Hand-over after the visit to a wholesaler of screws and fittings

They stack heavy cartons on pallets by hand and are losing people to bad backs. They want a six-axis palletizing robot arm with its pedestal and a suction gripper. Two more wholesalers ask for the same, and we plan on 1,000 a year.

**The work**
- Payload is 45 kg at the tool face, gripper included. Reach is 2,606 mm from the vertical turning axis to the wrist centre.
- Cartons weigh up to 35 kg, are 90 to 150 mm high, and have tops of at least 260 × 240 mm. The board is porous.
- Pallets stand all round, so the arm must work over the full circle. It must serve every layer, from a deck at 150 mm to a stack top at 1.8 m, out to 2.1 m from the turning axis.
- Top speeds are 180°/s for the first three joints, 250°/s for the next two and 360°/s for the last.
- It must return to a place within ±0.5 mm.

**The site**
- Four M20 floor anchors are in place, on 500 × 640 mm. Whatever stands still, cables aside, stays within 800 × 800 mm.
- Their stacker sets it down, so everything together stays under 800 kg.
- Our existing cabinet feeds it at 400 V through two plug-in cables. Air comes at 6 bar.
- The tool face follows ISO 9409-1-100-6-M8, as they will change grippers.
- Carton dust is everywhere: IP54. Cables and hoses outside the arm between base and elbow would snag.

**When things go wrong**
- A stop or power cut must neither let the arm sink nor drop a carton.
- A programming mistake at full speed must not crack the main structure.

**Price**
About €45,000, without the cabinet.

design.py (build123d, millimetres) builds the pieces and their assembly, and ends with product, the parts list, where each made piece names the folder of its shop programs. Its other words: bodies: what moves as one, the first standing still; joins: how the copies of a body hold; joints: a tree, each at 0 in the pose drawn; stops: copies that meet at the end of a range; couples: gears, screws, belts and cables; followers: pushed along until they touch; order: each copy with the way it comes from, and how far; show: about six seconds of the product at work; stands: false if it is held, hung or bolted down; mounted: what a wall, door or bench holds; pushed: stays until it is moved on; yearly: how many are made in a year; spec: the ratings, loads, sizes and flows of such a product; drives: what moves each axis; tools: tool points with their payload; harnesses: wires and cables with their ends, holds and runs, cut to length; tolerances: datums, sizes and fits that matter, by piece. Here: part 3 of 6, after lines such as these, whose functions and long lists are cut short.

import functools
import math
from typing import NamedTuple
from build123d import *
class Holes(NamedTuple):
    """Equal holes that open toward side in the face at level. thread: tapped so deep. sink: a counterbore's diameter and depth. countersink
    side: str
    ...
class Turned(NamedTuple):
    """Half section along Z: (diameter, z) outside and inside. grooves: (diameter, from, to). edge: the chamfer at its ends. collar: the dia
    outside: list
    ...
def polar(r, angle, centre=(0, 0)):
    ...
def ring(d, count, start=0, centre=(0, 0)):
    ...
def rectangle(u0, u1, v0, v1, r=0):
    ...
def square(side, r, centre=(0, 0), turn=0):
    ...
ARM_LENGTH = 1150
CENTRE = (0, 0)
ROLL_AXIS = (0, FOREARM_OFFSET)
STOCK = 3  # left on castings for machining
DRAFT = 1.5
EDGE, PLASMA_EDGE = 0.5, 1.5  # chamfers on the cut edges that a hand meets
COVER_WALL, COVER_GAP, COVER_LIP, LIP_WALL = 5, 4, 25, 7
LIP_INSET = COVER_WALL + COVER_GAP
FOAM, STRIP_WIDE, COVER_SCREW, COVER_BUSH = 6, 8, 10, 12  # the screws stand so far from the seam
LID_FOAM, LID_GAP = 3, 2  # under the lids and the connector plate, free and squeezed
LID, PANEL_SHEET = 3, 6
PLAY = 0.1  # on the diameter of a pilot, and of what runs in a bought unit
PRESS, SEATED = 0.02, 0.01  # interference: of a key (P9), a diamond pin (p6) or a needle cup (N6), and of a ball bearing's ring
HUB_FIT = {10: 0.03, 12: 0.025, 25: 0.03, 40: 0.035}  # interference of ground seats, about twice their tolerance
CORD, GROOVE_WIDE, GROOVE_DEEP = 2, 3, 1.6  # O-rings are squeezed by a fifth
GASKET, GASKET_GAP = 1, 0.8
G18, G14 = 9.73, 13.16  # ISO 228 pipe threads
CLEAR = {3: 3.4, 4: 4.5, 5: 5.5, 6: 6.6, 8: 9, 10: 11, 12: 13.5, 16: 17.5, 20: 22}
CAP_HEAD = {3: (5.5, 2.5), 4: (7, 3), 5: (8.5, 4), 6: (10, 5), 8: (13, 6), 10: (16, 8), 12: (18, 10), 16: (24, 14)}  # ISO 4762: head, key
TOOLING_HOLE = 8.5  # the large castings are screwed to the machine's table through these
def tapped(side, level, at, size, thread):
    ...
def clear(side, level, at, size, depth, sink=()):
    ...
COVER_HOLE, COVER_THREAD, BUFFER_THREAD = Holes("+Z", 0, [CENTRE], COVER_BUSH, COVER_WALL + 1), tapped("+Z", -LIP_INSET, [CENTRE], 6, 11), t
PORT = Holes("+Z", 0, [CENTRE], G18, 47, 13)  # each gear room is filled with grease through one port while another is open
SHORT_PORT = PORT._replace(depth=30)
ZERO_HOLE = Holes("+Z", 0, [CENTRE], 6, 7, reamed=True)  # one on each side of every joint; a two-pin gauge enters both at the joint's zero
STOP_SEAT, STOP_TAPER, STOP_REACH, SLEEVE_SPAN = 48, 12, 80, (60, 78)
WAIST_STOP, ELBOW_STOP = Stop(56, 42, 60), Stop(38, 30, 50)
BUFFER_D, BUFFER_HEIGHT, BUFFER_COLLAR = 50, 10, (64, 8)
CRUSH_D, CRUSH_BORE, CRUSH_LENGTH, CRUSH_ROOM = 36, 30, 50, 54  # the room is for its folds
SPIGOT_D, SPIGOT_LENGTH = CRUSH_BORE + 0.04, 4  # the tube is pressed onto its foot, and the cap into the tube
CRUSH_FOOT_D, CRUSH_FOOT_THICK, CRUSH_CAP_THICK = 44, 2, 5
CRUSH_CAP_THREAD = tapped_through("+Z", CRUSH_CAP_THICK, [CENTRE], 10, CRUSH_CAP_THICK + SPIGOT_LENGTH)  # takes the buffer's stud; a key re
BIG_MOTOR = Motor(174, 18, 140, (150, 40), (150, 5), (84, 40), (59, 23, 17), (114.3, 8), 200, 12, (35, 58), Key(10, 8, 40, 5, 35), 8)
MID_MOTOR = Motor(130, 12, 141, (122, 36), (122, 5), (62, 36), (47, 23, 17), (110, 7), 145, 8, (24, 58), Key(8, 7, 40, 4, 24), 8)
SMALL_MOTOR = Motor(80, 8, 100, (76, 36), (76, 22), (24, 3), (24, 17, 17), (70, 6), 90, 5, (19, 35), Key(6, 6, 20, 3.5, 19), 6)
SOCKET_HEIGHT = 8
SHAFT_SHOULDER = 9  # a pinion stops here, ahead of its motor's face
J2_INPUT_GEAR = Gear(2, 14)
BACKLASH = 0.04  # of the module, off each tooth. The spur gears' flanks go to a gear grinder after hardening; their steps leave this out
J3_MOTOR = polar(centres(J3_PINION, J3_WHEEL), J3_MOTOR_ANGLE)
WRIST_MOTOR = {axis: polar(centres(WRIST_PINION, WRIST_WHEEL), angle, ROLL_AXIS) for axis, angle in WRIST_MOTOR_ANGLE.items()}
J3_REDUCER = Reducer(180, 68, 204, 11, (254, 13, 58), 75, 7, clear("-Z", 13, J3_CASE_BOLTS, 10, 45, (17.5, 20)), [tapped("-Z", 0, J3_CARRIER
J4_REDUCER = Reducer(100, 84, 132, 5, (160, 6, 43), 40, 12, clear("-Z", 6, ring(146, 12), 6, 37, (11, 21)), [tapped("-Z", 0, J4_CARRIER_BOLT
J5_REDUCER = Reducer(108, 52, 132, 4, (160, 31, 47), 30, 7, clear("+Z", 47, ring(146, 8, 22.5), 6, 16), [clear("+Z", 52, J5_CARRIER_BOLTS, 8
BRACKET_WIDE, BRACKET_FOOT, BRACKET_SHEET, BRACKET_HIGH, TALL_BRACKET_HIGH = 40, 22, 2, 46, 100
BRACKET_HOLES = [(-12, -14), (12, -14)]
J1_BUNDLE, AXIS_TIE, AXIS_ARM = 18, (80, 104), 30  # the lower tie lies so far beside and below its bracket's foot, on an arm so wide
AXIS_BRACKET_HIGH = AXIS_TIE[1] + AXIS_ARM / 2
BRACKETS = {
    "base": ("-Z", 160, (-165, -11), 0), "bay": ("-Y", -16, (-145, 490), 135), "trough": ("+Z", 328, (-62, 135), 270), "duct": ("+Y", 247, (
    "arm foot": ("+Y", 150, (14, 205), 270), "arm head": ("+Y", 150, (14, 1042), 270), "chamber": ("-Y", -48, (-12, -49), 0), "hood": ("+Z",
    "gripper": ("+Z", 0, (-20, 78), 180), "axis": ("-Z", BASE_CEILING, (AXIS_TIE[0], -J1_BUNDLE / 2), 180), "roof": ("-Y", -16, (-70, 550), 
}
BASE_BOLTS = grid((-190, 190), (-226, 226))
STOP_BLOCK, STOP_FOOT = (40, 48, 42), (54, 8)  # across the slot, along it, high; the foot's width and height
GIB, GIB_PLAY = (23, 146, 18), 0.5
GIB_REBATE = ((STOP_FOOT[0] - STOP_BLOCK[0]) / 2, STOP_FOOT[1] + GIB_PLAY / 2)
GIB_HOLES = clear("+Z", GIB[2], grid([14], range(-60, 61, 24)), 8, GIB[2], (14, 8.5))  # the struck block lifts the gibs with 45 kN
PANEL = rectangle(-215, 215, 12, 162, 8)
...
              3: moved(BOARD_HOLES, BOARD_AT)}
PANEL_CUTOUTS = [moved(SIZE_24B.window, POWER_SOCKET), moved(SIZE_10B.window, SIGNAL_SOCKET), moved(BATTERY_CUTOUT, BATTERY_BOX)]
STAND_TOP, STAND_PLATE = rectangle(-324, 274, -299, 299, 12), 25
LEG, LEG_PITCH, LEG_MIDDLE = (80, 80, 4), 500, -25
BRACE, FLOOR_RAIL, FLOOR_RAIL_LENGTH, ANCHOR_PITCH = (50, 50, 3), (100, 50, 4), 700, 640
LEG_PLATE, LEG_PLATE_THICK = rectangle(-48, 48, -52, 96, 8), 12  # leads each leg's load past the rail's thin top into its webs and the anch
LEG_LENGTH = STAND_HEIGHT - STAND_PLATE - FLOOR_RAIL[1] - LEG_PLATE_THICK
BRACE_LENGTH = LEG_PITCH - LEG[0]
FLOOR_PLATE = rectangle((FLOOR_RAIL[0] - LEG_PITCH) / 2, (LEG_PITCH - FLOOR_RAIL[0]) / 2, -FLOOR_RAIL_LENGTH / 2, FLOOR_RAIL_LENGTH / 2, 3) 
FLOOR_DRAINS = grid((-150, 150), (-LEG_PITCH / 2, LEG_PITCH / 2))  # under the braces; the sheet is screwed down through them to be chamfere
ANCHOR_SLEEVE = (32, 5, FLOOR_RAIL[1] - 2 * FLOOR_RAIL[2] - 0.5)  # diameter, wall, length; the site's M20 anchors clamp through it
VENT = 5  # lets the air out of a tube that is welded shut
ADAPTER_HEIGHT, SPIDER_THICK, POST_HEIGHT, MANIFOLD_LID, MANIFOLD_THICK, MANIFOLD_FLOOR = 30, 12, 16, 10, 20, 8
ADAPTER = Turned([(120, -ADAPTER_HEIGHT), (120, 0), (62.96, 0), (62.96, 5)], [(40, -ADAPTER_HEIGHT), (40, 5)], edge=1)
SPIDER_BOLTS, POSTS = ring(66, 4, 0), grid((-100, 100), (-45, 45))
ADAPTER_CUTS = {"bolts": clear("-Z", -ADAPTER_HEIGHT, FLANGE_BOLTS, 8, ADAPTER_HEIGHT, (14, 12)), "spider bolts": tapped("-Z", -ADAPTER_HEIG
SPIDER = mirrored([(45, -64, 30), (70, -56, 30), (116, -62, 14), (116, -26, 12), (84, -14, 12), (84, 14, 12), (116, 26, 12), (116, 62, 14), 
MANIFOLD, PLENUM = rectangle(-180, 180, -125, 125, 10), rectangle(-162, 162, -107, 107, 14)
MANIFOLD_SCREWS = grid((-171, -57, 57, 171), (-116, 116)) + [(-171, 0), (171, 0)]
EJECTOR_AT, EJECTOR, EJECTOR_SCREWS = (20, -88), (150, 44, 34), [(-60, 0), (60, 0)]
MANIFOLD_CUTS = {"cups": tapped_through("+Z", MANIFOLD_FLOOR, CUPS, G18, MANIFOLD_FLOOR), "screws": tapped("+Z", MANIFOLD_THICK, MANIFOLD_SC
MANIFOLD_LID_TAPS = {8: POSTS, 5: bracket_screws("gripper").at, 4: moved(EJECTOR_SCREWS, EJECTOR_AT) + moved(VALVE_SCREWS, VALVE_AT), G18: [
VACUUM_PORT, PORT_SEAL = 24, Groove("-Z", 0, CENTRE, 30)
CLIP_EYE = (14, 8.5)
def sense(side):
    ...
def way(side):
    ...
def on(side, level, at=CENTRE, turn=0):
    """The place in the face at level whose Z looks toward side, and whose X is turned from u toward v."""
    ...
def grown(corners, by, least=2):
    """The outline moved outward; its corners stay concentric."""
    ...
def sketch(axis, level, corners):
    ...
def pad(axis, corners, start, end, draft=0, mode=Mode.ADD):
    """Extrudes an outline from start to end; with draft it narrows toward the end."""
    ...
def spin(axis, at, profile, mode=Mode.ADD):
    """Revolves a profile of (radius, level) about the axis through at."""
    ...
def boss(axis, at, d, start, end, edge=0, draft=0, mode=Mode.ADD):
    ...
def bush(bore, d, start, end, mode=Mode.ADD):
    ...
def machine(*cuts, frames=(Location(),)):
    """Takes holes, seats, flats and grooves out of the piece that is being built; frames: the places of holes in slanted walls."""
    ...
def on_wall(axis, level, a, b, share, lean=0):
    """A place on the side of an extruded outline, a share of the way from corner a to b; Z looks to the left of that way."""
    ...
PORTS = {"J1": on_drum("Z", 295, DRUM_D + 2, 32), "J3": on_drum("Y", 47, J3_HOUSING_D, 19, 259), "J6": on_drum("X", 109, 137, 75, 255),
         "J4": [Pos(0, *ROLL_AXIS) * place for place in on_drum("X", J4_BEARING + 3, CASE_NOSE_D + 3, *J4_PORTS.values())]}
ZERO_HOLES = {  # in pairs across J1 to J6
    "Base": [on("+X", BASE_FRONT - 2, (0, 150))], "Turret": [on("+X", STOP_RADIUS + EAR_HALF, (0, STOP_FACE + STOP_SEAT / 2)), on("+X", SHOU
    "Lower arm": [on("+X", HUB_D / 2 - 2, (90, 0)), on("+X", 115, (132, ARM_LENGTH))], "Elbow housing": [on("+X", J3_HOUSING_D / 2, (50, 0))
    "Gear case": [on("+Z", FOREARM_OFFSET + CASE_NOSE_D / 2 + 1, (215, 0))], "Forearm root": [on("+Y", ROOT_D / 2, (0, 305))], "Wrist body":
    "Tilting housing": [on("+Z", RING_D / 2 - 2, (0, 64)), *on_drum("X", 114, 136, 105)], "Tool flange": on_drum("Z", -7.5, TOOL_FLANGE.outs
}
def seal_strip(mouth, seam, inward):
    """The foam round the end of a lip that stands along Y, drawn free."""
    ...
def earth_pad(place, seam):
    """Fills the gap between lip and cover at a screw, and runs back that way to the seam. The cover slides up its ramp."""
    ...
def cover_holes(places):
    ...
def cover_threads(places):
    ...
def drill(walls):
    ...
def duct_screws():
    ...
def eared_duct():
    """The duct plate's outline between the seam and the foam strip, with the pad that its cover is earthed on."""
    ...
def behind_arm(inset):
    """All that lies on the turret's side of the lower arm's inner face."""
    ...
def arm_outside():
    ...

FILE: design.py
@functools.cache
def arm_room():
    with BuildPart() as room:
        pad("Y", grown(BEAM, -ARM_WALL), ARM_INNER, ARM_FACE - ARM_WALL, DRAFT)
        fillet(room.faces().sort_by(Axis.Y)[-1].edges().filter_by(lambda e: e.center().Z > ARM_WALL + 1), 5)
        pad("X", behind_arm(ARM_WALL), -HUB_D, HUB_D, mode=Mode.SUBTRACT)
        pad("X", [(0, -10), (HUB_FLOOR, -10), (HUB_FLOOR, 150, 20), (50, 190), (0, 190)], -HUB_D, HUB_D, mode=Mode.SUBTRACT)
        boss("Y", (0, ARM_LENGTH), 200, 110, HEAD_FLOOR - 1, 4, mode=Mode.SUBTRACT)
        boss("Y", (0, ARM_LENGTH), 160, 110, HEAD_FLOOR + STOCK, mode=Mode.SUBTRACT)
        for _, level, (x, z), _ in (BRACKETS["arm foot"], BRACKETS["arm head"]):
            pad("Y", rectangle(x - 2, x + 24, z - 21, z + 21, 6), 50, level, mode=Mode.SUBTRACT)
        boss("Y", ARM_CUTS["earth"].at[0], 30, 50, ARM_CUTS["earth"].level, mode=Mode.SUBTRACT)
        pad("Y", LUG_BACKING, 40, 94, mode=Mode.SUBTRACT)  # ties the stop lug to the side wall
        boss("Y", (0, ARM_LENGTH), ARM_CUTS["J3 pipe"].cored, 100, HEAD_FLOOR + 10)
        boss("Y", CENTRE, HUB_BOSS_BORE, TROUGH_END + 30, HUB_FLOOR + 1, 8)
        for window in (LOWER_WINDOW, UPPER_WINDOW):
            pad("Y", window, ARM_FACE - ARM_WALL - 6, ARM_FACE + 1)
    return room.part


@functools.cache
def arm_pocket():
    with BuildPart() as pocket:
        spin("Y", CENTRE, [(0, ARM_INNER - 1), (153, ARM_INNER - 1), (152, J2_FACE - 6, 2), (129, J2_FACE - 6), (128, J2_FACE - STOCK), (0, J2_FACE - STOCK)])
    return pocket.part


def make_lower_arm():
    with BuildPart() as arm:
        add(arm_outside())
        add([arm_room(), arm_pocket()], mode=Mode.SUBTRACT)
        machine(*ARM_CUTS.values())
        machine(ZERO_HOLE, frames=ZERO_HOLES["Lower arm"])
    return arm.part


def facet(point, looks):
    return Plane(point, z_dir=looks)


@functools.cache
def elbow_box(inset):
    with BuildPart() as box:
        pad("X", grown(BOX, -inset), -260, BOX_FRONT + 40)
        for side in BOX_FACETS:
            split(bisect_by=facet(*side).offset(-inset), keep=Keep.BOTTOM)
        if not inset:
            fillet([e for e in box.edges() if e.center().X < BOX_FRONT + 39], 7)
        split(bisect_by=Plane.YZ.offset(BOX_FRONT + STOCK + inset), keep=Keep.BOTTOM)
    return box.part


def hood_screws():
    """Two on the hood's left side and three on its rear."""
    seam = facet(*HOOD_SEAM).offset(COVER_SCREW)
    left, rear = Plane((0, BOX[0][0], 0), z_dir=(0, 1, 0)), facet(*BOX_REAR)
    crossings = [*[(left, Plane.XY.offset(z)) for z in (240, 178)], *[(rear, Plane.XZ.offset(-y)) for y in (24, -62, -148)]]
    return [Plane(Vector(third.intersect(wall.intersect(seam))), z_dir=wall.z_dir).location for wall, third in crossings]


def j3_cover_screws():
    level = CHAMBER_RIM - COVER_SCREW
    return [on_wall("Y", level, CHAMBER[k + 1], CHAMBER[k], 0.5) for k in (2, 3, 0, 1)]


@functools.cache
def elbow_outside():
    with BuildPart() as lip:
        add(elbow_box(LIP_INSET))
        split(bisect_by=facet(*HOOD_SEAM).offset(COVER_LIP), keep=Keep.BOTTOM)
        split(bisect_by=facet(*HOOD_SEAM).offset(-5))
    with BuildPart() as chamber:
        pad("Y", CHAMBER, CHAMBER_NEAR, CHAMBER_RIM)
        fillet(chamber.faces().sort_by(Axis.Y)[-1].edges(), 7)
        pad("Y", grown(CHAMBER, -LIP_INSET), CHAMBER_RIM, CHAMBER_RIM - COVER_LIP)
        boss("Y", *CHAMBER_SCALLOP[:2], CHAMBER_NEAR, CHAMBER_SCALLOP[2], 10, mode=Mode.SUBTRACT)
        for bolt in ELBOW_CUTS["motor bolts"].at:
            boss("Y", bolt, 20, CHAMBER_NEAR - 1, CHAMBER_NEAR + 10, 3)
    with BuildPart() as web:
        left, shelf = BOX[0]
        pad("Y", BOX_WEB, WEB_BACK, WEB_FACE + WEB_FILLET)
        pad("X", rectangle(WEB_FACE, left, 0, shelf, WEB_FILLET), SADDLE_REAR, BOX_FRONT, mode=Mode.SUBTRACT)
    with BuildPart() as throat:
        floor = min(z for _, z in BOX)
        pad("Z", THROAT, 30, floor)
        pad("Z", grown(THROAT, THROAT_FILLET + 1), floor, floor + 2)
        fillet(throat.faces().filter_by(Axis.Z).sort_by(Axis.Z)[1].inner_wires()[0].edges(), THROAT_FILLET)
    with BuildPart() as elbow:
        add(elbow_box(0))
        split(bisect_by=facet(*HOOD_SEAM), keep=Keep.BOTTOM)
        add(lip.part)
        r = J3_HOUSING_D / 2
        spin("Y", CENTRE, [(0, J3_SEAT + STOCK), (r - 7, J3_SEAT + STOCK), (r - 7, J3_SEAT - 1), (r, J3_SEAT - 1, 5), (r, 34, 8), (104, 24, 10), (84, -36), (0, -36)])
        spin("Y", J3_MOTOR, [(0, 65), (38, 65, 8), (42, -22, 8), (62, -30), (62, -40), (0, -40)])
        add([chamber.part, earth_pad(j3_cover_screws()[0], way("+Y")), earth_pad(hood_screws()[0], -facet(*HOOD_SEAM).z_dir)])
        add(throat.part)
        add(web.part)
    return elbow.part


@functools.cache
def elbow_room():
    with BuildPart() as mouth:
        add(elbow_box(LIP_INSET + LIP_WALL))
        split(bisect_by=facet(*HOOD_SEAM).offset(-12))
        split(bisect_by=facet(*HOOD_SEAM).offset(COVER_LIP), keep=Keep.BOTTOM)
    with BuildPart() as room:
        add(elbow_box(BOX_WALL))
        split(bisect_by=facet(*HOOD_SEAM).offset(-10), keep=Keep.BOTTOM)
        add(mouth.part)
        boss("Y", CENTRE, J3_HOUSING_D - 6, 22, J3_SEAT + 10, mode=Mode.SUBTRACT)
        pad("X", BOX_SADDLE, SADDLE_REAR, BOX_FRONT, mode=Mode.SUBTRACT)
        pad("X", rectangle(-240, 110, 50, 270), BOX_FRONT - 28, BOX_FRONT + 20, mode=Mode.SUBTRACT)  # the frame that the wrist drive is bolted to
        for at in WRIST_MOTOR.values():
            pad("X", square(SMALL_MOTOR.frame + 4, 12, at), BOX_FRONT - 30, BOX_FRONT + 20)
        pad("X", rectangle(-30, 30, 145, 200, 10), BOX_FRONT - 30, BOX_FRONT + 20)
        pad("X", rectangle(-166, -118, 84, 186, 14), BOX_FRONT - 30, BOX_FRONT + 20)
        spigot = J3_REDUCER.case / 2 - STOCK
        spin("Y", CENTRE, [(0, J3_SEAT + 30), (spigot, J3_SEAT + 30), (spigot, J3_SEAT - 11), (93, J3_SEAT - 11), (92, J3_ROOF + 8, 3), (55, J3_ROOF + 8), (54, J3_ROOF + 8 + STOCK), (35, J3_ROOF + 8 + STOCK), (35, 0), (46, -20), (46, -50), (0, -50)])
        spin("Y", (-2, -10), [(0, J3_ROOF - 13), (68, J3_ROOF - 13, 10), (68, -34, 14), (0, -34)])  # the neck is cored out
        boss("Y", J3_MOTOR, 58, -60, 58, 3)
        pad("Y", grown(CHAMBER, -LIP_INSET - LIP_WALL), J3_MOTOR_FACE - STOCK, CHAMBER_RIM - COVER_LIP - 1)
        pad("Z", rectangle(-32, 44, CHAMBER_RIM + 10, -56, 14), 0, 90)  # the harness rises here
    return room.part


def make_elbow_housing():
    with BuildPart() as elbow:
        add(elbow_outside())
        add(elbow_room(), mode=Mode.SUBTRACT)
        machine(*ELBOW_CUTS.values())
        machine(ZERO_HOLE, frames=ZERO_HOLES["Elbow housing"])
        drill(cover_threads(hood_screws()) + cover_threads(j3_cover_screws()))
        machine(PORT, frames=PORTS["J3"])
    return elbow.part


def hood_body(inset):
    with BuildPart() as body:
        add(elbow_box(inset))
        split(bisect_by=facet(*HOOD_SEAM).offset(-inset))
    return body.part


def hood_room():
    with BuildPart() as room:
        add(hood_body(COVER_WALL))
        fillet(room.edges().filter_by(Axis.X).sort_by_distance((BOX_REAR[0][0], *BOX[-1]))[0], 12)
    return room.part


def make_hood_strip():
    with BuildPart() as strip:
        add(elbow_box(LIP_INSET - FOAM))
        fillet([e for e in strip.edges() if e.center().X < BOX_FRONT], FOAM)
        add(elbow_box(LIP_INSET), mode=Mode.SUBTRACT)
        split(bisect_by=facet(*HOOD_SEAM).offset(COVER_LIP), keep=Keep.BOTTOM)
        split(bisect_by=facet(*HOOD_SEAM).offset(COVER_LIP - STRIP_WIDE))
    return strip.part


def make_elbow_hood():
    with BuildPart() as hood:
        add(hood_body(0))
        add(hood_room(), mode=Mode.SUBTRACT)
        drill(cover_holes(hood_screws()))
    return hood.part


def j3_cover_body(inset):
    with BuildPart() as body:
        pad("Y", grown(CHAMBER, -inset), CHAMBER_RIM - COVER_LIP, J3_COVER_END + inset, 2)
        fillet(body.faces().sort_by(Axis.Y)[0].edges(), 16 - inset)
        pad("Y", grown(CHAMBER, -inset), CHAMBER_RIM + inset, CHAMBER_RIM - COVER_LIP)
    return body.part


def j3_cover_room():
    return j3_cover_body(COVER_WALL)


def make_j3_cover_strip():
    with BuildPart() as strip:
        seal_strip(CHAMBER, CHAMBER_RIM, -1)
    return strip.part


def make_j3_motor_cover():
    with BuildPart() as cover:
        add(j3_cover_body(0))
        add(j3_cover_room(), mode=Mode.SUBTRACT)
        drill(cover_holes(j3_cover_screws()))
    return cover.part


def circle_like(corners, r, centre):
    """A circle drawn with the sides of an outline, so that the two loft into each other."""
    sides = [math.atan2(a[0] - b[0], b[1] - a[1]) for a, b in zip([corners[-1], *corners], corners)]
    halves = [(b - a) % math.tau / 2 for a, b in zip(sides, sides[1:] + sides[:1])]
    return [(*polar(r / math.cos(half), math.degrees(side + half), centre), r - 1) for side, half in zip(sides, halves)]


@functools.cache
def gear_case_outside():
    with BuildPart() as case:
        pad("X", grown(CASE_OUTLINE, -1), CASE_REAR - STOCK, CASE_REAR + CASE_FLANGE, 2)
        loft([sketch("X", CASE_REAR, grown(CASE_BODY, 2)), sketch("X", 184, CASE_BODY), sketch("X", 214, circle_like(CASE_BODY, 70, ROLL_AXIS))], ruled=True)
        fillet(case.faces().filter_by(Axis.X).sort_by(Axis.X)[1].inner_wires()[0].edges(), CASE_FILLET)
        boss("X", ROLL_AXIS, CASE_NOSE_D + 6, CASE_REAR + CASE_FLANGE - 2, J4_SEAT + STOCK, draft=DRAFT)
        boss("Y", J3_STOP, J3_STOP_BOSS, J3_STOP_FACE - STOP_SEAT - 8, J3_STOP_FACE, 4)
    return case.part


@functools.cache
def gear_case_room():
    with BuildPart() as room:
        boss("X", ROLL_AXIS, 104, CASE_REAR - 30, J4_BEARING - 8, 12, 2)
        for axis, at in WRIST_MOTOR.items():
            boss("X", at, 72 if axis == "J6" else 62, CASE_REAR - 30, 184 if axis == "J4" else 170, 6, 2)
        boss("X", ROLL_AXIS, 47, CASE_REAR, J4_SEAT)
        boss("X", ROLL_AXIS, J4_REDUCER.case - 2 * STOCK, J4_BEARING + 7, J4_SEAT + 30)
    return room.part


def make_gear_case():
    with BuildPart() as case:
        add(gear_case_outside())
        add(gear_case_room(), mode=Mode.SUBTRACT)
        machine(*CASE_CUTS.values())
        machine(ZERO_HOLE, frames=ZERO_HOLES["Gear case"])
        machine(SHORT_PORT, frames=PORTS["J4"])
    return case.part


def forearm_tube_section(stock):
    r, end, pilot, guide = TUBE_D / 2, ROOT_END, TUBE_PILOT / 2 + stock, COUPLING_GUIDE / 2 - STOCK
    seat = BOLT_SEAT + STOCK
    return [(43, end - 4 - stock), (pilot - 1, end - 4 - stock), (pilot, end - 3 - stock), (pilot, end - stock), (ROOT_D / 2 + stock, end - stock), (ROOT_D / 2 + stock, seat), (68, seat, 8), (66, end + 62, 30), (r, end + 104, 100),
            (r, COLLAR_START, 8), (COLLAR_D / 2, COLLAR_START + 10, 8), (COLLAR_D / 2, TUBE_STEP - 4, 4), (NOSE_D / 2, TUBE_STEP + 6, 8),
            (NOSE_D / 2, NOSE_END + stock), (guide, NOSE_END + stock), (guide, NOSE_END - 34), (24, NOSE_END - 44), (24, NOSE_END - 72),
            (46, NOSE_END - 110), (46, TUBE_STEP + 3, 10), (53, TUBE_STEP - 9, 10), (53, COLLAR_START + 12), (49, COLLAR_START + 2), (49, end + 60), (43, end + 20)]


def flutes(floor=BOLT_SEAT + STOCK):
    """Cast into the taper behind the root flange, for the bolts' heads and the driver."""
    apex = (TUBE_CIRCLE / 2 - FLUTE / 2 / math.sin(math.radians(FLUTE_FLARE)), 0)
    with BuildPart() as flute:
        pad("Z", [(*apex, FLUTE / 2), polar(50, -FLUTE_FLARE, apex), polar(50, FLUTE_FLARE, apex)], floor, ROOT_END + 120)
        fillet(flute.faces().sort_by(Axis.Z)[0].edges().sort_by(Axis.X)[:3], SEAT_FILLET)
    return [Rot(0, 0, math.degrees(math.atan2(y, x))) * flute.part for x, y in TUBE_BOLTS]


def make_forearm_tube():
    with BuildPart() as tube:
        spin("Z", CENTRE, forearm_tube_section(0))
        chamfer([tube.edges().filter_by(GeomType.CIRCLE).sort_by_distance((d / 2, 0, z))[0] for d, z in TUBE_RIMS], EDGE)
        add(flutes(BOLT_SEAT), mode=Mode.SUBTRACT)
        for side in ("+X", "-X", "+Y", "-Y"):
            pad(side, POCKET, sense(side) * POCKET_FLOOR, sense(side) * TUBE_D, mode=Mode.SUBTRACT)
        machine(*TUBE_CUTS.values())
        machine(CLIP_THREAD, frames=[NOSE_CLIP])
    return tube.part


@functools.cache
def wrist_outside():
    with BuildPart() as wrist:
        boss("Y", CENTRE, HEAD_D, HEAD_RIGHT - STOCK, HEAD_LEFT + STOCK)
        loft([sketch("X", x, rectangle(-y, y, -z, z, r)) for x, y, z, r in NECK], ruled=True)
        rear, pilot = WRIST_REAR - STOCK, WRIST_PILOT / 2 + STOCK
        spin("X", CENTRE, [(0, rear - 4), (pilot, rear - 4), (pilot, rear), (NOSE_D / 2, rear), (NOSE_D / 2, -125, 4), (38, -111), (0, -111)])
    return wrist.part


@functools.cache
def wrist_room():
    with BuildPart() as room:
        spin("Y", CENTRE, [(0, -70), (26.5, -70), (26.5, -34.5), (33, -34.5), (47, -16, 20), (47, 16, 20), (33, 34.5), (33, 70), (0, 70)])
        boss("X", CENTRE, 44, 39, HEAD_D, mode=Mode.SUBTRACT)
        boss("X", CENTRE, WRIST_CUTS["cap"].cored, 30, 70)
        boss("X", CENTRE, 33, WRIST_REAR - 30, -30)
    return room.part


def make_wrist_body():
    with BuildPart() as wrist:
        add(wrist_outside())
        add(wrist_room(), mode=Mode.SUBTRACT)
        machine(*WRIST_CUTS.values())
        machine(ZERO_HOLE, frames=ZERO_HOLES["Wrist body"])
        spin("X", CENTRE, rectangle(WRIST_PILOT / 2 - PLAY / 4, NOSE_D, WRIST_REAR - 10, WRIST_REAR), Mode.SUBTRACT)
        boss("X", CENTRE, *WRIST_GROOVE, mode=Mode.SUBTRACT)
    return wrist.part


@functools.cache
def tilt_outside():
    with BuildPart() as housing:
        loft([sketch("X", x, rectangle(y0, y1, -z, z, r)) for x, y0, y1, z, r in [*BRIDGE, (J6_SEAT + STOCK, *BRIDGE[-1][1:])]], ruled=True)
        boss("Y", CENTRE, HEAD_D + 5, CHEEK_INNER, RING_INNER, mode=Mode.SUBTRACT)
        spin("Y", CENTRE, [(0, RING_INNER), (RING_D / 2 - 7, RING_INNER, 5), (RING_D / 2, J5_SEAT, 20), (RING_D / 2, RING_OUTER, 4), (0, RING_OUTER)])
        pad("Y", grown(CHEEK, -0.5), CHEEK_INNER, CHEEK_FACE - STOCK)
    return housing.part


@functools.cache
def tilt_room():
    with BuildPart() as room:
        boss("Y", CENTRE, J5_REDUCER.case - 2 * STOCK, RING_INNER, RING_OUTER)
        boss("Y", CENTRE, J5_REDUCER.flange[0] - 5, J5_SEAT + STOCK, RING_OUTER + 20)
        pad("Y", CHEEK_ROOM, CHEEK_FLOOR - STOCK, CHEEK_FACE - 20)
        boss("Y", CENTRE, 39, CHEEK_FACE, CHEEK_INNER + 1)
        boss("Y", (LOWER_APEX, 0), 39, CHEEK_FACE, -10)
        boss("X", CENTRE, 52, J6_SEAT + 20, LOWER_APEX - 6, 5)
    return room.part


def make_tilting_housing():
    with BuildPart() as housing:
        add(tilt_outside())
        add(tilt_room(), mode=Mode.SUBTRACT)
        machine(*TILT_CUTS.values())
        machine(ZERO_HOLE, frames=ZERO_HOLES["Tilting housing"])
        machine(PORT, frames=PORTS["J6"])
    return housing.part


# ================================================================ Turned pieces and gears
def half_section(shape):
    """The outside and the inside of a turned shape as (radius, z), with their ends chamfered."""
    def chamfered(points, inward):
        (d0, z0), (d1, z1), c = points[0], points[-1], shape.edge
        return [(d0 / 2 - inward * c, z0), (d0 / 2, z0 + c), *[(d / 2, z) for d, z in points[1:-1]], (d1 / 2, z1 - c), (d1 / 2 - inward * c, z1)]
    return chamfered(shape.outside, 1), chamfered(shape.inside, -1) if shape.inside else [(0, shape.outside[0][1]), (0, shape.outside[-1][1])]


def sleeve_shape(bore, d, start, end, edge):
    return Turned([(d, start), (d, end)], [(bore, start), (bore, end)], edge=edge)


def turn(shape):
    outside, inside = half_section(shape)
    spin("Z", CENTRE, outside + inside[::-1])
    for d, start, end in shape.grooves:
        bush(d, 2 * d, start, end, Mode.SUBTRACT)


def key_place(key, z):
    return on("+X", key.shaft / 2 - key.sunk, (0, z), 90)


def keyseats(seats, tight=PRESS):
    """DIN 6885, width P9."""
    for key, z in seats:
        extrude(key_place(key, z) * slot(key.length, key.width - tight), key.height, mode=Mode.SUBTRACT)


def slot(length, width):
    with BuildSketch() as outline:
        SlotOverall(length, width)
    return outline.sketch


def key_roof(key):
    return key.shaft / 2 - key.sunk + key.height + KEY_ROOF


def keyway(key, start, end):
    pad("Z", rectangle(0, key_roof(key), -key.width / 2, key.width / 2), start, end, mode=Mode.SUBTRACT)


def turned(shape, cuts=(), seats=(), spline=None, zero_holes=()):
    with BuildPart() as piece:
        turn(shape)
        machine(*cuts)
        keyseats(seats)
        if spline:
            gear, start, end = spline
            gaps = sketch("Z", start, square(2 * gear.tip, 0)) - teeth(gear, start, over=0.1)
            extrude(gaps, end - start, dir=(0, 0, 1), mode=Mode.SUBTRACT)
        if zero_holes:
            machine(ZERO_HOLE, frames=zero_holes)
    return piece.part


def flank(module, teeth, steps=4, over=0):
    """An involute flank from root to tip, or so far over it: radius, and degrees from the tooth's middle."""
    pitch = module * teeth / 2
    base, root, tip = pitch * math.cos(math.radians(20)), pitch - 1.25 * module, pitch + module + over

    def involute(r):
        return math.sqrt((r / base) ** 2 - 1) - math.acos(base / r)
    start = max(base, root)
    radii = [start + (tip - start) * (k / steps) ** 1.5 for k in range(steps + 1)]
    points = [(r, math.degrees((math.pi / 2 - BACKLASH) / teeth + involute(pitch) - involute(r))) for r in radii]
    return [(root, points[0][1])] * (root < base) + points


def teeth(gear, z, over=0):
    side, edges, step = flank(*gear, over=over), [], 360 / gear.teeth
    for k in range(gear.teeth):
        up, down = ([(*polar(r, k * step + hand * a), z) for r, a in side] for hand in (-1, 1))
        for points in (up, down):
            edges += [Edge.make_line(*points[:2])] * (len(points) > 5) + [Edge.make_three_point_arc(*points[-5:-2]), Edge.make_three_point_arc(*points[-3:])]
        edges += [Edge.make_line(up[-1], down[-1]), Edge.make_line(down[0], (*polar(side[0][0], (k + 1) * step - side[0][1]), z))]
    return Face(Wire(edges))


def spur_gear(w):
    (_, start), *_, (_, end) = w.blank.inside
    hub = min(d for d, _ in w.blank.outside)
    with BuildPart() as gear:
        extrude(teeth(w.gear, w.span[0]), w.span[1] - w.span[0], dir=(0, 0, 1))
        if hub < w.gear.tip:
            boss("Z", CENTRE, hub, start, end)
        spin("Z", CENTRE, [(0, start), *half_section(w.blank)[1], (0, end)], Mode.SUBTRACT)
        if w.key:
            keyway(w.key, start, end)
        if w.bolts:
            machine(w.bolts)
    return gear.part


def make_j1_pinion():
    return spur_gear(J1_MOTOR_PINION)


def make_j3_pinion():
    return spur_gear(J3_MOTOR_PINION)


def make_j4_pinion():
    return spur_gear(WRIST_PINIONS["J4"])


def make_j5_pinion():
    return spur_gear(WRIST_PINIONS["J5"])


def make_j6_pinion():
    return spur_gear(WRIST_PINIONS["J6"])


def make_j1_centre_gear():
    return spur_gear(J1_CENTRE_GEAR)


def make_j3_centre_gear():
    return spur_gear(J3_CENTRE_GEAR)


def make_j4_wheel():
    return spur_gear(J4_WHEEL)


def make_j5_wheel():
    return spur_gear(J5_WHEEL)


def make_j6_wheel():
    return spur_gear(J6_WHEEL)


def make_cheek_gear():
    return spur_gear(CHEEK_WHEEL)


def make_idler_gear():
    return spur_gear(IDLER_WHEEL)


def countersunk(size, start, end):
    """The bore for an ISO 10642 screw whose head is flush with the end."""
    hole, sink = CLEAR[size], 2.24 * size
    return [(hole, start), (hole, end - (sink - hole) / 2), (sink - 0.6, end)]


def end_washer(motor):
    d = motor.shaft[0] + 8
    return Turned([(d, 0), (d, END_WASHER)], countersunk(motor.draw_bolt, 0, END_WASHER), edge=0.3)


CRUSH_TUBE = sleeve_shape(CRUSH_BORE, CRUSH_D, 0, CRUSH_LENGTH, 0.3)
CRUSH_FOOT = Turned([(CRUSH_FOOT_D, -CRUSH_FOOT_THICK), (CRUSH_FOOT_D, 0), (SPIGOT_D, 0), (SPIGOT_D, SPIGOT_LENGTH)], countersunk(BUFFER_THREAD.d, -CRUSH_FOOT_THICK, SPIGOT_LENGTH), edge=0.3)
CRUSH_CAP = Turned([(SPIGOT_D, -SPIGOT_LENGTH), (SPIGOT_D, 0), (BUFFER_D, 0), (BUFFER_D, CRUSH_CAP_THICK)])


def make_j1_end_washer():
    return turned(end_washer(BIG_MOTOR))


def make_j3_end_washer():
    return turned(end_washer(MID_MOTOR))


def make_wrist_end_washer():
    return turned(end_washer(SMALL_MOTOR))


def make_j1_pipe():
    return turned(J1_PIPE, [J1_PIPE_HOLES])

def make_j3_pipe():
    return turned(J3_PIPE, [J3_PIPE_HOLES])


def make_forearm_root():
    return turned(ROOT, ROOT_CUTS.values(), zero_holes=ZERO_HOLES["Forearm root"])


def make_j5_stub():
    return turned(J5_STUB, seats=KEYSEATS["J5 stub"], spline=SPLINES["J5 stub"])


def make_j6_stub():
    return turned(J6_STUB, seats=KEYSEATS["J6 stub"], spline=SPLINES["J6 stub"])


def make_j5_spindle():
    return turned(J5_SPINDLE, seats=KEYSEATS["J5 spindle"], spline=SPLINES["J5 spindle"])


def make_j6_spindle():
    return turned(J6_SPINDLE, seats=KEYSEATS["J6 spindle"], spline=SPLINES["J6 spindle"])


def make_cross_shaft():
    return turned(CROSS_SHAFT, seats=KEYSEATS["cross shaft"])


def make_idler_pin():
    return turned(IDLER_PIN, [IDLER_HOLES])


def make_mitre_spacer():
    return turned(MITRE_SPACER)


def make_stop_pin():
    return turned(WAIST_STOP.pin)


def make_crush_foot():
    return turned(CRUSH_FOOT)


def make_crush_tube():
    return turned(CRUSH_TUBE)


def make_crush_cap():
    return turned(CRUSH_CAP, [CRUSH_CAP_THREAD])


def make_elbow_stop_pin():
    return turned(ELBOW_STOP.pin)


def make_j1_liner():
    return turned(J1_LINER)


def make_j2_liner():
    return turned(J2_LINER)


def make_j3_liner():
    return turned(J3_LINER)


def make_side_cap():
    return turned(SIDE_CAP, SIDE_CAP_CUTS.values())


def make_tool_flange():
    return turned(TOOL_FLANGE, FLANGE_CUTS.values(), zero_holes=ZERO_HOLES["Tool flange"])


def make_gripper_adapter():
    return turned(ADAPTER, ADAPTER_CUTS.values())


def make_cartridge():
    with BuildPart() as cartridge:
        turn(CARTRIDGE)
        Box(CARTRIDGE_FLATS, 80, 200, mode=Mode.INTERSECT)
        machine(CARTRIDGE_HOLES)
    return cartridge.part


def spline_bore(spline):
    """The broach's outline: the shaft's teeth, with play on flanks and tips."""
    side = [(r, a + math.degrees(SPLINE_PLAY / 2 / r)) for r, a in flank(*spline.gear, steps=3, over=0.1)]
    return [polar(r, k * 360 / spline.gear.teeth + hand * a) for k in range(spline.gear.teeth) for hand in (-1, 1) for r, a in side[::-hand]]


def splined_coupling(shape, spline):
    with BuildPart() as sleeve:
        turn(shape)
        pad("Z", spline_bore(spline), 0, COUPLING_LENGTH, mode=Mode.SUBTRACT)
    return sleeve.part


def make_j5_coupling():
    return splined_coupling(J5_COUPLING, J5_SPLINE)


def make_j6_coupling():
    return splined_coupling(J6_COUPLING, J6_SPLINE)


def drive_tube(d, wall, start, end):
    with BuildPart() as tube:
        bush(d - 2 * wall, d, start, end)
    return tube.part


def make_j5_drive_tube():
    return drive_tube(*DRIVE_TUBES["J5"])


def make_j6_drive_tube():
    return drive_tube(*DRIVE_TUBES["J6"])


# ================================================================ Plates, sheets and sections
def plate(corners, thickness, holes=(), windows=(), taps=None):
    """A flat piece on z = 0. holes: (diameter, places); taps: places by thread."""
    with BuildPart() as piece:
        pad("Z", corners, 0, thickness)
        for window in windows:
            pad("Z", window, 0, thickness, mode=Mode.SUBTRACT)
        for d, at in [*holes, *(taps or {}).items()]:
            with Locations(*at):
                Hole(d / 2)
    return piece.part


def broken(blank, axis, length=EDGE):
    """A plate with its outline chamfered on both faces."""
    with BuildPart() as piece:
        add(blank)
        faces = piece.faces().filter_by(axis).sort_by(axis)
        chamfer([*faces[0].outer_wire().edges(), *faces[-1].outer_wire().edges()], length)
    return piece.part


SHEETS = {  # outline, thickness, holes, windows, taps
    "Connector plate": (PANEL, PANEL_SHEET, [(CLEAR[6], PANEL_SCREWS), (REGULATOR_PORT, [REGULATOR]), (TOOLING_HOLE, [SPARE_PORT])], PANEL_CUTOUTS, PANEL_TAPS),
    "Tower lid": (TOWER_LID, LID, [(CLEAR[6], TOWER_SCREWS)]),
    "Trough lid": (TROUGH_LID, LID, [(CLEAR[6], TROUGH_SCREWS)]),
    "Arm foot lid": (LOWER_LID, LID, [(CLEAR[6], LOWER_SCREWS)]),
    "Arm head lid": (UPPER_LID, LID, [(CLEAR[6], UPPER_SCREWS), (TOOLING_HOLE, [LID_PLUG])], [], {5: LID_JACKS}),
    "Cheek lid": (grown(CHEEK, -0.5), LID, [(CLEAR[4], CHEEK_SCREWS)]),
    "Cheek gasket": (grown(CHEEK, -0.5), GASKET, [(CLEAR[4], CHEEK_SCREWS)], [CHEEK_ROOM]),
    "Stand top": (STAND_TOP, STAND_PLATE, [], [], {20: BASE_BOLTS}),
    "Gripper spider": (SPIDER, SPIDER_THICK, [(CLEAR[8], SPIDER_BOLTS + POSTS)]),
    "Manifold lid": (MANIFOLD, MANIFOLD_LID, [(CLEAR[6], MANIFOLD_SCREWS), (VACUUM_PORT, [EJECTOR_AT])], [], MANIFOLD_LID_TAPS),
    "Manifold gasket": (MANIFOLD, GASKET, [(CLEAR[6], MANIFOLD_SCREWS)], [PLENUM]),
    "Leg plate": (LEG_PLATE, LEG_PLATE_THICK, [(CLEAR[20], [(0, (ANCHOR_PITCH - LEG_PITCH) / 2)])]),
    "Floor plate": (FLOOR_PLATE, LID, [(TOOLING_HOLE, FLOOR_DRAINS)]),
    "Flank lid": (FLANK_LID, LID, [(CLEAR[6], FLANK_SCREWS.at)]),
    "Flank gasket": (FLANK_LID, LID_FOAM, [(CLEAR[6], FLANK_SCREWS.at)], [FLANK_WINDOW]),
    "Panel gasket": (PANEL, LID_FOAM, [(CLEAR[6], PANEL_SCREWS)], [PANEL_WINDOW]),
    "Tower gasket": (TOWER_LID, LID_FOAM, [(CLEAR[6], TOWER_SCREWS)], [TOWER_WINDOW]),
    "Trough gasket": (TROUGH_LID, LID_FOAM, [(CLEAR[6], TROUGH_SCREWS)], [TROUGH_WINDOW]),
    "Arm foot gasket": (LOWER_LID, LID_FOAM, [(CLEAR[6], LOWER_SCREWS)], [LOWER_WINDOW]),
    "Arm head gasket": (UPPER_LID, LID_FOAM, [(CLEAR[6], UPPER_SCREWS)], [UPPER_WINDOW]),
    "Deck seal": (DECK_SEAL, FOAM, [], []),
}


def make_leg_plate():
    return plate(*SHEETS["Leg plate"])


def make_floor_plate():
    return broken(plate(*SHEETS["Floor plate"]), Axis.Z)


def make_flank_lid():
    return plate(*SHEETS["Flank lid"])


def make_flank_gasket():
    return plate(*SHEETS["Flank gasket"])


def make_panel_gasket():
    return plate(*SHEETS["Panel gasket"])


def make_tower_gasket():
    return plate(*SHEETS["Tower gasket"])


def make_trough_gasket():
    return plate(*SHEETS["Trough gasket"])


def make_arm_foot_gasket():
    return plate(*SHEETS["Arm foot gasket"])


def make_arm_head_gasket():
    return plate(*SHEETS["Arm head gasket"])


def make_deck_seal():
    return plate(*SHEETS["Deck seal"])


def make_connector_plate():
    return broken(plate(*SHEETS["Connector plate"]), Axis.Z)


def make_tower_lid():
    return plate(*SHEETS["Tower lid"])


def make_trough_lid():
    return plate(*SHEETS["Trough lid"])


def make_arm_foot_lid():
    return plate(*SHEETS["Arm foot lid"])


def make_arm_head_lid():
    return plate(*SHEETS["Arm head lid"])


def make_cheek_lid():
    return plate(*SHEETS["Cheek lid"])


def make_cheek_gasket():
    return plate(*SHEETS["Cheek gasket"])


def make_stand_top():
    return broken(plate(*SHEETS["Stand top"]), Axis.Z, PLASMA_EDGE)


def make_gripper_spider():
    return broken(plate(*SHEETS["Gripper spider"]), Axis.Z)


def make_manifold_lid():
    return broken(plate(*SHEETS["Manifold lid"]), Axis.Z)


def make_manifold_gasket():
    return plate(*SHEETS["Manifold gasket"])


def make_manifold():
    with BuildPart() as manifold:
        pad("Z", MANIFOLD, 0, MANIFOLD_THICK)
        pad("Z", PLENUM, MANIFOLD_FLOOR, MANIFOLD_THICK, mode=Mode.SUBTRACT)
        machine(*MANIFOLD_CUTS.values())
    return broken(manifold.part, Axis.Z)


def make_motor_plate():
    with BuildPart() as piece:
        pad("X", PLATE_OUTLINE, BOX_FRONT, CASE_REAR)
        machine(*PLATE_CUTS.values())
    return broken(piece.part, Axis.X)


def make_duct_plate():
    with BuildPart() as piece:
        pad("Y", grown(DUCT, -LIP_INSET), TROUGH_END, TROUGH_END + DUCT_PLATE)
        pad("Y", eared_duct(), TROUGH_END, DUCT_EAR_TOP)
        pad("Y", DUCT_WINDOW, TROUGH_END, TROUGH_END + DUCT_PLATE, mode=Mode.SUBTRACT)
        machine(*DUCT_CUTS.values())
        drill(cover_threads(duct_screws()))
    return piece.part


def make_stop_block():
    with BuildPart() as block:
        Box(*STOP_BLOCK, align=(Align.CENTER, Align.CENTER, Align.MIN))
        Box(STOP_FOOT[0], STOP_BLOCK[1], STOP_FOOT[1], align=(Align.CENTER, Align.CENTER, Align.MIN))
    return block.part


def make_stop_gib():
    """Its lip, toward -X, holds the stop block's foot down."""
    with BuildPart() as gib:
        Box(*GIB, align=(Align.MIN, Align.CENTER, Align.MIN))
        Box(GIB_REBATE[0], GIB[1], GIB_REBATE[1], align=(Align.MIN, Align.CENTER, Align.MIN), mode=Mode.SUBTRACT)
        machine(GIB_HOLES)
    return gib.part


def tie_slots(high):
    return [rectangle(-8, 8, z - 1.5, z + 1.5, 1) for z in (high - 36, high - 5)]


def axis_arm():
    """The outline of the arm that reaches from the axis bracket's upright to J1, and the slots of its tie."""
    (x, z), half = AXIS_TIE, BRACKET_WIDE / 2
    low, high, tip = AXIS_BRACKET_HIGH - AXIS_ARM, AXIS_BRACKET_HIGH, x + J1_BUNDLE
    outline = [(-half, z - AXIS_ARM, 0), (half, z - AXIS_ARM, 0), (half, low, 10), (tip, low, 4), (tip, high, 4), (-half, high, 0)]
    return outline, [rectangle(u - 1.5, u + 1.5, z - 8, z + 8, 1) for u in (x - J1_BUNDLE / 2, x + J1_BUNDLE / 2)]


def bracket(high, arm=(), slots=()):
    """An angle whose upright stands on y = 0; the harness is tied to it."""
    t = BRACKET_SHEET
    with BuildPart() as angle:
        pad("X", [(-BRACKET_FOOT, 0), (0, 0, 2 * t), (0, high), (-t, high), (-t, t, t), (-BRACKET_FOOT, t)], -BRACKET_WIDE / 2, BRACKET_WIDE / 2)
        if arm:
            pad("Y", arm, -t, 0)
        for window in slots or tie_slots(high):
            pad("Y", window, -t, 0, mode=Mode.SUBTRACT)
        machine(clear("+Z", t, BRACKET_HOLES, 5, t))
    return angle.part


def make_cable_bracket():
    return bracket(BRACKET_HIGH)


def make_tall_bracket():
    return bracket(TALL_BRACKET_HIGH)


def make_axis_bracket():
    return bracket(AXIS_BRACKET_HIGH, *axis_arm())


def box_section(size, length, holes, open_ends=False):
    """Hollow section along Z, about the origin."""
    w, h, wall = size
    with BuildPart() as tube:
        with BuildSketch():
            RectangleRounded(w, h, 2 * wall)
            RectangleRounded(w - 2 * wall, h - 2 * wall, wall, mode=Mode.SUBTRACT)
        extrude(amount=length / 2, both=True)
        if open_ends:
            chamfer(tube.faces().filter_by(Axis.Z).edges(), EDGE)
        machine(holes)
    return tube.part


SECTIONS = {
    "Stand leg": (LEG, LEG_LENGTH, Holes("-Y", -LEG[1] / 2, [CENTRE], VENT, LEG[2] + 1)),
    "Stand brace": (BRACE, BRACE_LENGTH, Holes("-Y", -BRACE[1] / 2, [CENTRE], VENT, BRACE[2] + 1)),
    "Floor rail": (FLOOR_RAIL, FLOOR_RAIL_LENGTH, clear("+Y", FLOOR_RAIL[1] / 2, [(0, -ANCHOR_PITCH / 2), (0, ANCHOR_PITCH / 2)], 20, FLOOR_RAIL[1]), True),
}


def make_stand_leg():
    return box_section(*SECTIONS["Stand leg"])


def make_stand_brace():
    return box_section(*SECTIONS["Stand brace"])


def make_floor_rail():
    return box_section(*SECTIONS["Floor rail"])


def make_anchor_sleeve():
    d, wall, length = ANCHOR_SLEEVE
    return make_ring(d - 2 * wall, d, length)


def make_encoder_board():
    w, h = BOARD_SIZE
    return plate(rectangle(-w / 2, w / 2, -h / 2, h / 2), 1.6, [(3.2, BOARD_HOLES)])


# ================================================================ Bought units
def motor_bearing_size(m):
    """Bore, outside, width, and the two rear faces."""
    width = round(m.shaft[0] / 3) + 4
    return m.shaft[0] + 5, 2 * m.shaft[0] + 8, width, (-width - 2, -m.body + 3)


def motor_stack(m):
    _, _, width, (front, rear) = motor_bearing_size(m)
    return rear + width + 2, front - 2


def o_ring_groove(d, z):
    bush(d - 2 * GROOVE_DEEP, d + 1, z - 0.65 * CORD, z + 0.65 * CORD, Mode.SUBTRACT)


def make_motor_housing(m):
    bore, outside, width, faces = motor_bearing_size(m)
    with BuildPart() as housing:
        pad("Z", square(m.frame, m.frame / 10), 0, -m.flange)
        pad("Z", [(*p, 4) for p in ring((m.frame - 2) / math.cos(math.pi / 8), 8, 22.5)], -m.flange, -m.body)
        boss("Z", CENTRE, m.pilot[0] - PLAY / 2, 0, m.pilot[1], 0.5)
        o_ring_groove(m.pilot[0], m.pilot[1] / 2)
        boss("Z", CENTRE, m.frame - 12, *motor_stack(m), mode=Mode.SUBTRACT)
        boss("Z", CENTRE, bore + 5, -m.body, m.pilot[1], mode=Mode.SUBTRACT)
        for z in faces:
            boss("Z", CENTRE, outside, z, z + width, mode=Mode.SUBTRACT)
        machine(clear("+Z", 0, motor_bolts(m, CENTRE), m.bolt, m.flange))
    return housing.part


def make_motor_stator(m):
    start, end = motor_stack(m)
    return turned(sleeve_shape(0.6 * m.frame + 1, m.frame - 12, start + 1, end - 1, 3))


def make_motor_bearing(m):
    bore, outside, width, _ = motor_bearing_size(m)
    with BuildPart() as bearing:
        bush(bore + PLAY / 2, outside, 0, width)
    return bearing.part


def draw_hole(m):
    return tapped("+Z", m.shaft[1], [CENTRE], m.draw_bolt, 3 * m.draw_bolt)


def motor_keyseat(m):
    return m.key, SHAFT_SHOULDER + 3 + m.key.length / 2


def make_motor_rotor(m):
    """Shaft, magnet core, brake disc and code disc."""
    bore, _, width, (front, rear) = motor_bearing_size(m)
    start, end = motor_stack(m)
    tail = -m.body - m.brake[1]
    with BuildPart() as rotor:
        boss("Z", CENTRE, m.shaft[0], 0, m.shaft[1], 1)
        boss("Z", CENTRE, bore, tail + 2, SHAFT_SHOULDER)
        boss("Z", CENTRE, bore + 4, rear + width + PLAY / 2, front - PLAY / 2)
        boss("Z", CENTRE, 0.6 * m.frame, start + 8, end - 8)
        boss("Z", CENTRE, m.brake[0] - 20, -m.body - 8, -m.body - 4)
        boss("Z", CENTRE, 8, tail + 2, tail - 12)
        boss("Z", CENTRE, 0.35 * m.frame, tail - 10, tail - 12)
        keyseats([motor_keyseat(m)])
        machine(draw_hole(m))
    return rotor.part


def make_motor_brake(m):
    with BuildPart() as brake:
        bush(m.shaft[0] + 8, m.brake[0], -m.body - m.brake[1], -m.body)
        boss("Z", CENTRE, m.brake[0] - 16, -m.body - 8.2, -m.body - 3.8, mode=Mode.SUBTRACT)
    return brake.part


def motor_sockets(m):
    """Job, thread and place of the two sockets on the encoder's cap."""
    r, *sizes = m.sockets
    return [(job, d, on("-Z", -m.body - m.brake[1] - m.cap[1], (0, side * r))) for job, d, side in zip(("power", "encoder"), sizes, (1, -1))]


def make_motor_encoder(m):
    tail = -m.body - m.brake[1]
    with BuildPart() as encoder:
        boss("Z", CENTRE, m.cap[0], tail, tail - m.cap[1], 2)
        boss("Z", CENTRE, m.dome[0], tail - m.cap[1], tail - m.cap[1] - m.dome[1], m.dome[1] / 4)
        boss("Z", CENTRE, 0.35 * m.frame + 6, tail, tail - 17, mode=Mode.SUBTRACT)
        for _, d, place in motor_sockets(m):
            with Locations(place):
                Cylinder(d / 2, SOCKET_HEIGHT, align=(Align.CENTER, Align.CENTER, Align.MIN))
    return encoder.part


def make_angled_plug(d):
    """Its nut is screwed onto the socket at z = 0; the cable leaves along +X."""
    with BuildPart() as plug:
        boss("Z", CENTRE, d + 4, 0, 1.6 * d, d / 5)
        boss("X", (0, d), 0.75 * d, 0, 1.4 * d, 1)
        boss("Z", CENTRE, d, 0, SOCKET_HEIGHT + 2, mode=Mode.SUBTRACT)
    return plug.part


def main_bearings(r):
    """Where the reducer's two main bearings start, and their width."""
    width = 1.5 * r.race
    return (r.case_from + 3, r.length - r.tail - width), width


def reducer_seal_level(r):
    return (r.flange[2] + r.length) / 2

def make_reducer_case(r):
    (first, second), width = main_bearings(r)
    with BuildPart() as case:
        turn(Turned([(r.case - PLAY / 2, r.case_from), (r.case - PLAY / 2, r.length)], [(r.carrier + 1, r.case_from), (r.carrier + 1, r.length)]))
        turn(Turned([(r.flange[0], r.flange[1]), (r.flange[0], r.flange[2])], [(r.case - 4, r.flange[1]), (r.case - 4, r.flange[2])]))
        boss("Z", CENTRE, r.carrier + 2 * r.race, first, second + width, mode=Mode.SUBTRACT)
        o_ring_groove(r.case, reducer_seal_level(r))
        machine(r.case_holes)
    return case.part


def make_reducer_bearing(r):
    return turned(sleeve_shape(r.carrier + PLAY / 2, r.carrier + 2 * r.race, 0, main_bearings(r)[1], 1))


def make_reducer_carrier(r, closed=0):
    """With the cycloid discs between the bearings, whose lobes aren't drawn, nor is the output's lip seal"""
    (first, second), width = main_bearings(r)
    with BuildPart() as carrier:
        turn(Turned([(r.carrier - PLAY / 2, 0), (r.carrier - PLAY / 2, r.length - (0 if r.nose else 3))]))
        boss("Z", CENTRE, r.carrier + 2 * r.race - 1, first + width + PLAY / 2, second - PLAY / 2)
        if r.nose:
            boss("Z", CENTRE, r.nose[0] - PLAY / 2, 0, -r.nose[1], 0.5)
        boss("Z", CENTRE, r.bore + PLAY, closed or -10, r.length, mode=Mode.SUBTRACT)
        boss("Z", CENTRE, r.bore + 6 + PLAY, r.length / 2 - 4 - PLAY / 2, r.length / 2 + 4 + PLAY / 2, mode=Mode.SUBTRACT)
        machine(*r.carrier_holes)
    return carrier.part


def make_reducer_input(r, shape, cuts=(), seats=()):
    with BuildPart() as shaft:
        turn(shape)
        bush(r.bore - 2, r.bore + 6, r.length / 2 - 4, r.length / 2 + 4)
        machine(*cuts)
        keyseats(seats)
    return shaft.part


def make_j2_input_gear():
    """In its motor's coordinates."""
    d, length = BIG_MOTOR.shaft
    with BuildPart() as gear:
        turn(Turned([(50, SHAFT_SHOULDER), (50, length + 12), (22, length + 12), (22, J2_INPUT_END)]))
        extrude(teeth(J2_INPUT_GEAR, J2_INPUT_END - 20), 20, dir=(0, 0, 1))
        boss("Z", CENTRE, d, 0, length + 2, mode=Mode.SUBTRACT)
        boss("Z", CENTRE, CLEAR[BIG_MOTOR.draw_bolt], 0, J2_INPUT_END, mode=Mode.SUBTRACT)
        keyway(BIG_MOTOR.key, 0, length)
    return gear.part


def make_mitre_gear(gear, face, back, hub, land, key, recess=()):
    """Apex at the origin, hub toward +Z. land: the diameter of the face that it bears on."""
    cone, virtual = gear.module * gear.teeth / math.sqrt(2), gear.teeth * math.sqrt(2)

    def on_cone(distance, height):
        lift = height * distance / cone
        return (distance + lift) / math.sqrt(2), (distance - lift) / math.sqrt(2)
    side = [(*on_cone(cone, r - cone), a * math.sqrt(2) * r / (cone + r - cone)) for r, a in flank(gear.module, virtual, 3)]
    side = [(r / z, 0.96 * a) for r, z, a in side]
    star = [(slope, k * 360 / gear.teeth + hand * a) for k in range(gear.teeth) for hand in (-1, 1) for slope, a in side[::-hand]]
    toe, heel, low, high = cone - face, cone, -1.6 * gear.module, 1.3 * gear.module
    with BuildPart() as mitre:
        loft([sketch("Z", z, [polar(slope * z, a) for slope, a in star]) for z in (toe / 2, back + 1)], ruled=True)
        rear, bore = on_cone(heel, low)[1], (key.shaft - HUB_FIT[key.shaft]) / 2
        spin("Z", CENTRE, [(bore, on_cone(toe, low)[1]), on_cone(toe, low), on_cone(toe, high), on_cone(heel, high), on_cone(heel, low),
                           (hub / 2, rear), (hub / 2, back - 1), (land / 2, back), (bore, back)], Mode.INTERSECT)
        if recess:
            boss("Z", CENTRE, recess[0], 0, recess[1], mode=Mode.SUBTRACT)
        keyway(key, 0, back)
    return mitre.part


def make_ring(bore, d, width):
    with BuildPart() as piece:
        bush(bore, d, 0, width)
    return piece.part


def make_inner_ring(bore, d, width):
    """The balls are drawn as a rib on it"""
    race = bore + 0.32 * (d - bore)
    with BuildPart() as inner:
        turn(sleeve_shape(bore, race, 0, width, 0.4))
        bush(bore, race + 0.2 * (d - bore), 0.3 * width, 0.7 * width)
    return inner.part


def make_outer_ring(bore, d, width):
    race = bore + 0.32 * (d - bore) + PLAY
    with BuildPart() as outer:
        turn(sleeve_shape(0.3 * bore + 0.7 * d, d, 0, width, 0.4))
        bush(race, d - 1, 0.6, width - 0.6)
        bush(bore, race + 0.2 * (d - bore), 0.3 * width - PLAY / 2, 0.7 * width + PLAY / 2, Mode.SUBTRACT)
    return outer.part


def make_lip_seal(bore, d, width):
    """Drawn free: the lip is smaller than its shaft, and the rim larger than its bore."""
    r, h = bore / 2 - 0.25, (d - bore) / 2 + 0.35
    with BuildPart() as seal:
        spin("Z", CENTRE, [(r + a * h, b * width) for a, b in [(1, 0), (1, 1), (0.75, 1), (0.72, 0.28), (0.3, 0.28), (0.34, 0.9), (0.2, 0.95), (0, 0.72), (0.18, 0.28), (0.2, 0)]])
    return seal.part


def make_o_ring(seat):
    """2 mm cord, drawn free; a bore of that diameter squeezes it by a fifth."""
    with BuildPart() as seal:
        Torus((seat - GROOVE_DEEP) / 2, CORD / 2)
    return seal.part


def make_gear_case_seal():
    """An O-ring as it lies in the motor plate's groove."""
    groove = PLATE_CUTS["O-ring"]
    path = sketch("X", groove.level - GROOVE_DEEP / 2, groove.at).outer_wire()
    with BuildPart() as seal:
        with BuildSketch(Plane(path @ 0, z_dir=path % 0)):
            Circle(CORD / 2)
        sweep(path=path)
    return seal.part


def make_circlip(bore, d, thickness):
    """Without its lugs"""
    with BuildPart() as clip:
        bush(bore, d, 0, thickness)
        pad("Z", rectangle(-d, 0, -bore / 12, bore / 12), 0, thickness, mode=Mode.SUBTRACT)
    return clip.part


def make_key(key):
    with BuildPart() as piece:
        extrude(slot(key.length, key.width), key.height)
    return piece.part


def make_diamond_pin(d, head, shank):
    """Its head is relieved toward +X and -X; the round shank is pressed home in a blind hole."""
    tip = d / 2 + DIAMOND_LAND / 2 * math.tan(math.radians(60))
    waist = tip * math.tan(math.radians(30))
    with BuildPart() as pin:
        turn(Turned([(d, -shank), (d, head)], edge=0.8))
        pad("Z", [(waist, 0), (0, tip), (-waist, 0), (0, -tip)], -1, head, mode=Mode.INTERSECT)
        turn(Turned([(8 + PRESS, -shank), (8 + PRESS, 0)], edge=0.5))
    return pin.part


def hexagon(across):
    return ring(across / math.cos(math.pi / 6), 6)


def make_cap_screw(d, length):
    head, key = CAP_HEAD[d]
    with BuildPart() as screw:
        spin("Z", CENTRE, [(0, -length), (d / 2 - 0.6, -length), (d / 2, 0.6 - length), (d / 2, 0), (head / 2, 0), (head / 2, 0.9 * d), (head / 2 - 0.1 * d, d), (0, d)])
        pad("Z", hexagon(key), 0.45 * d, d, mode=Mode.SUBTRACT)
    return screw.part


def make_button_screw(d, length):
    with BuildPart() as screw:
        spin("Z", CENTRE, [(0, -length), (d / 2 - 0.6, -length), (d / 2, 0.6 - length), (d / 2, 0), (0.875 * d, 0), (0.875 * d, 0.1 * d), (0.68 * d, 0.38 * d), (0.4 * d, 0.55 * d), (0, 0.55 * d)])
        pad("Z", hexagon(2 * d / 3), 0.2 * d, d, mode=Mode.SUBTRACT)
    return screw.part


def make_countersunk_screw(d, length):
    with BuildPart() as screw:
        spin("Z", CENTRE, [(0, -length), (d / 2 - 0.6, -length), (d / 2, 0.6 - length), (d / 2, -0.62 * d), (1.12 * d, 0), (0, 0)])
        pad("Z", hexagon(CAP_HEAD[d][1] - 1), -0.45 * d, 0, mode=Mode.SUBTRACT)
    return screw.part


def make_set_screw(d, length):
    with BuildPart() as screw:
        spin("Z", CENTRE, [(0, -length), (d / 2 - 0.6, -length), (d / 2, 0.6 - length), (d / 2, 0), (0, 0)])
        pad("Z", hexagon(d / 2), -0.6 * d, 0, mode=Mode.SUBTRACT)
    return screw.part


def make_foot_bolt():
    with BuildPart() as bolt:
        boss("Z", CENTRE, 20, 0, -60, 1)
        pad("Z", hexagon(30), 0, 12.5)
    return bolt.part


def make_grease_plug():
    with BuildPart() as plug:
        boss("Z", CENTRE, G14, 0, -8, 0.5)
        boss("Z", CENTRE, 18, 0, 3, 0.5)
        pad("Z", hexagon(6), -2, 3, mode=Mode.SUBTRACT)
    return plug.part


def make_taper_plug():
    with BuildPart() as plug:
        boss("Z", CENTRE, G18, 0, -8, 0.5)
        pad("Z", hexagon(5), -4, 0, mode=Mode.SUBTRACT)
    return plug.part


def make_blanking_plug():
    with BuildPart() as plug:
        boss("Z", CENTRE, TOOLING_HOLE + 0.5, 0, -7, 0.8)
        boss("Z", CENTRE, 14, 0, 2, 1.5)
    return plug.part


def make_cable_clip():
    """The lines run along X."""
    with BuildPart() as clip:
        pad("X", rectangle(-6, 14, 0, 2), -6, 6)
        boss("X", CLIP_EYE, 2 * CLIP_EYE[1], -6, 6)
        boss("X", CLIP_EYE, 13, -6, 6, mode=Mode.SUBTRACT)
        machine(clear("+Z", 2, [CENTRE], 5, 2))
    return clip.part


def make_buffer():
    with BuildPart() as buffer:
        boss("Z", CENTRE, BUFFER_D, 0, BUFFER_HEIGHT, 3)
        boss("Z", CENTRE, 10, 0, -12, 0.5)
    return buffer.part


def make_cover_bush():
    """Rubber on a steel sleeve, drawn free. The sleeve stands on the lip, and the cover's hole slides on the rubber."""
    return turned(sleeve_shape(6.4, COVER_BUSH + 0.4, -LIP_INSET, 0, 0.3))


def make_sealing_cap():
    seat = WRIST_CUTS["cap"]
    with BuildPart() as cap:
        boss("Z", CENTRE, seat.d + 0.2, 0, seat.depth, 0.5)
        boss("Z", CENTRE, seat.d - 4, 0, seat.depth - 2, mode=Mode.SUBTRACT)
    return cap.part


def make_panel_socket(size):
    """With a locking lever at each end; the contacts, and the hood's pins that the levers hook over, are left off"""
    half = size.body / 2
    with BuildPart() as socket:
        pad("Z", rectangle(-21.5, 21.5, -size.pitch / 2 - 5, size.pitch / 2 + 5, 4), 0, 4)
        pad("Z", rectangle(-21, 21, 0.5 - half, half - 0.5, 5), 4, SOCKET_TOP)
        pad("Z", grown(size.window, -1), 0, -14)
        for end in (1, -1):
            boss("X", (end * (half - 16), 16), 8, -26, 26)
            for x in (22, -24.5):
                pad("X", [(end * (half - 24), 10, 4), (end * (half - 22), 46, 4), (end * (half - 10), 46, 4), (end * (half + 2), 22, 4), (end * (half - 4), 10, 4)], x, x + 2.5)
        machine(clear("+Z", 4, size.screws, 4, 4))
    return socket.part
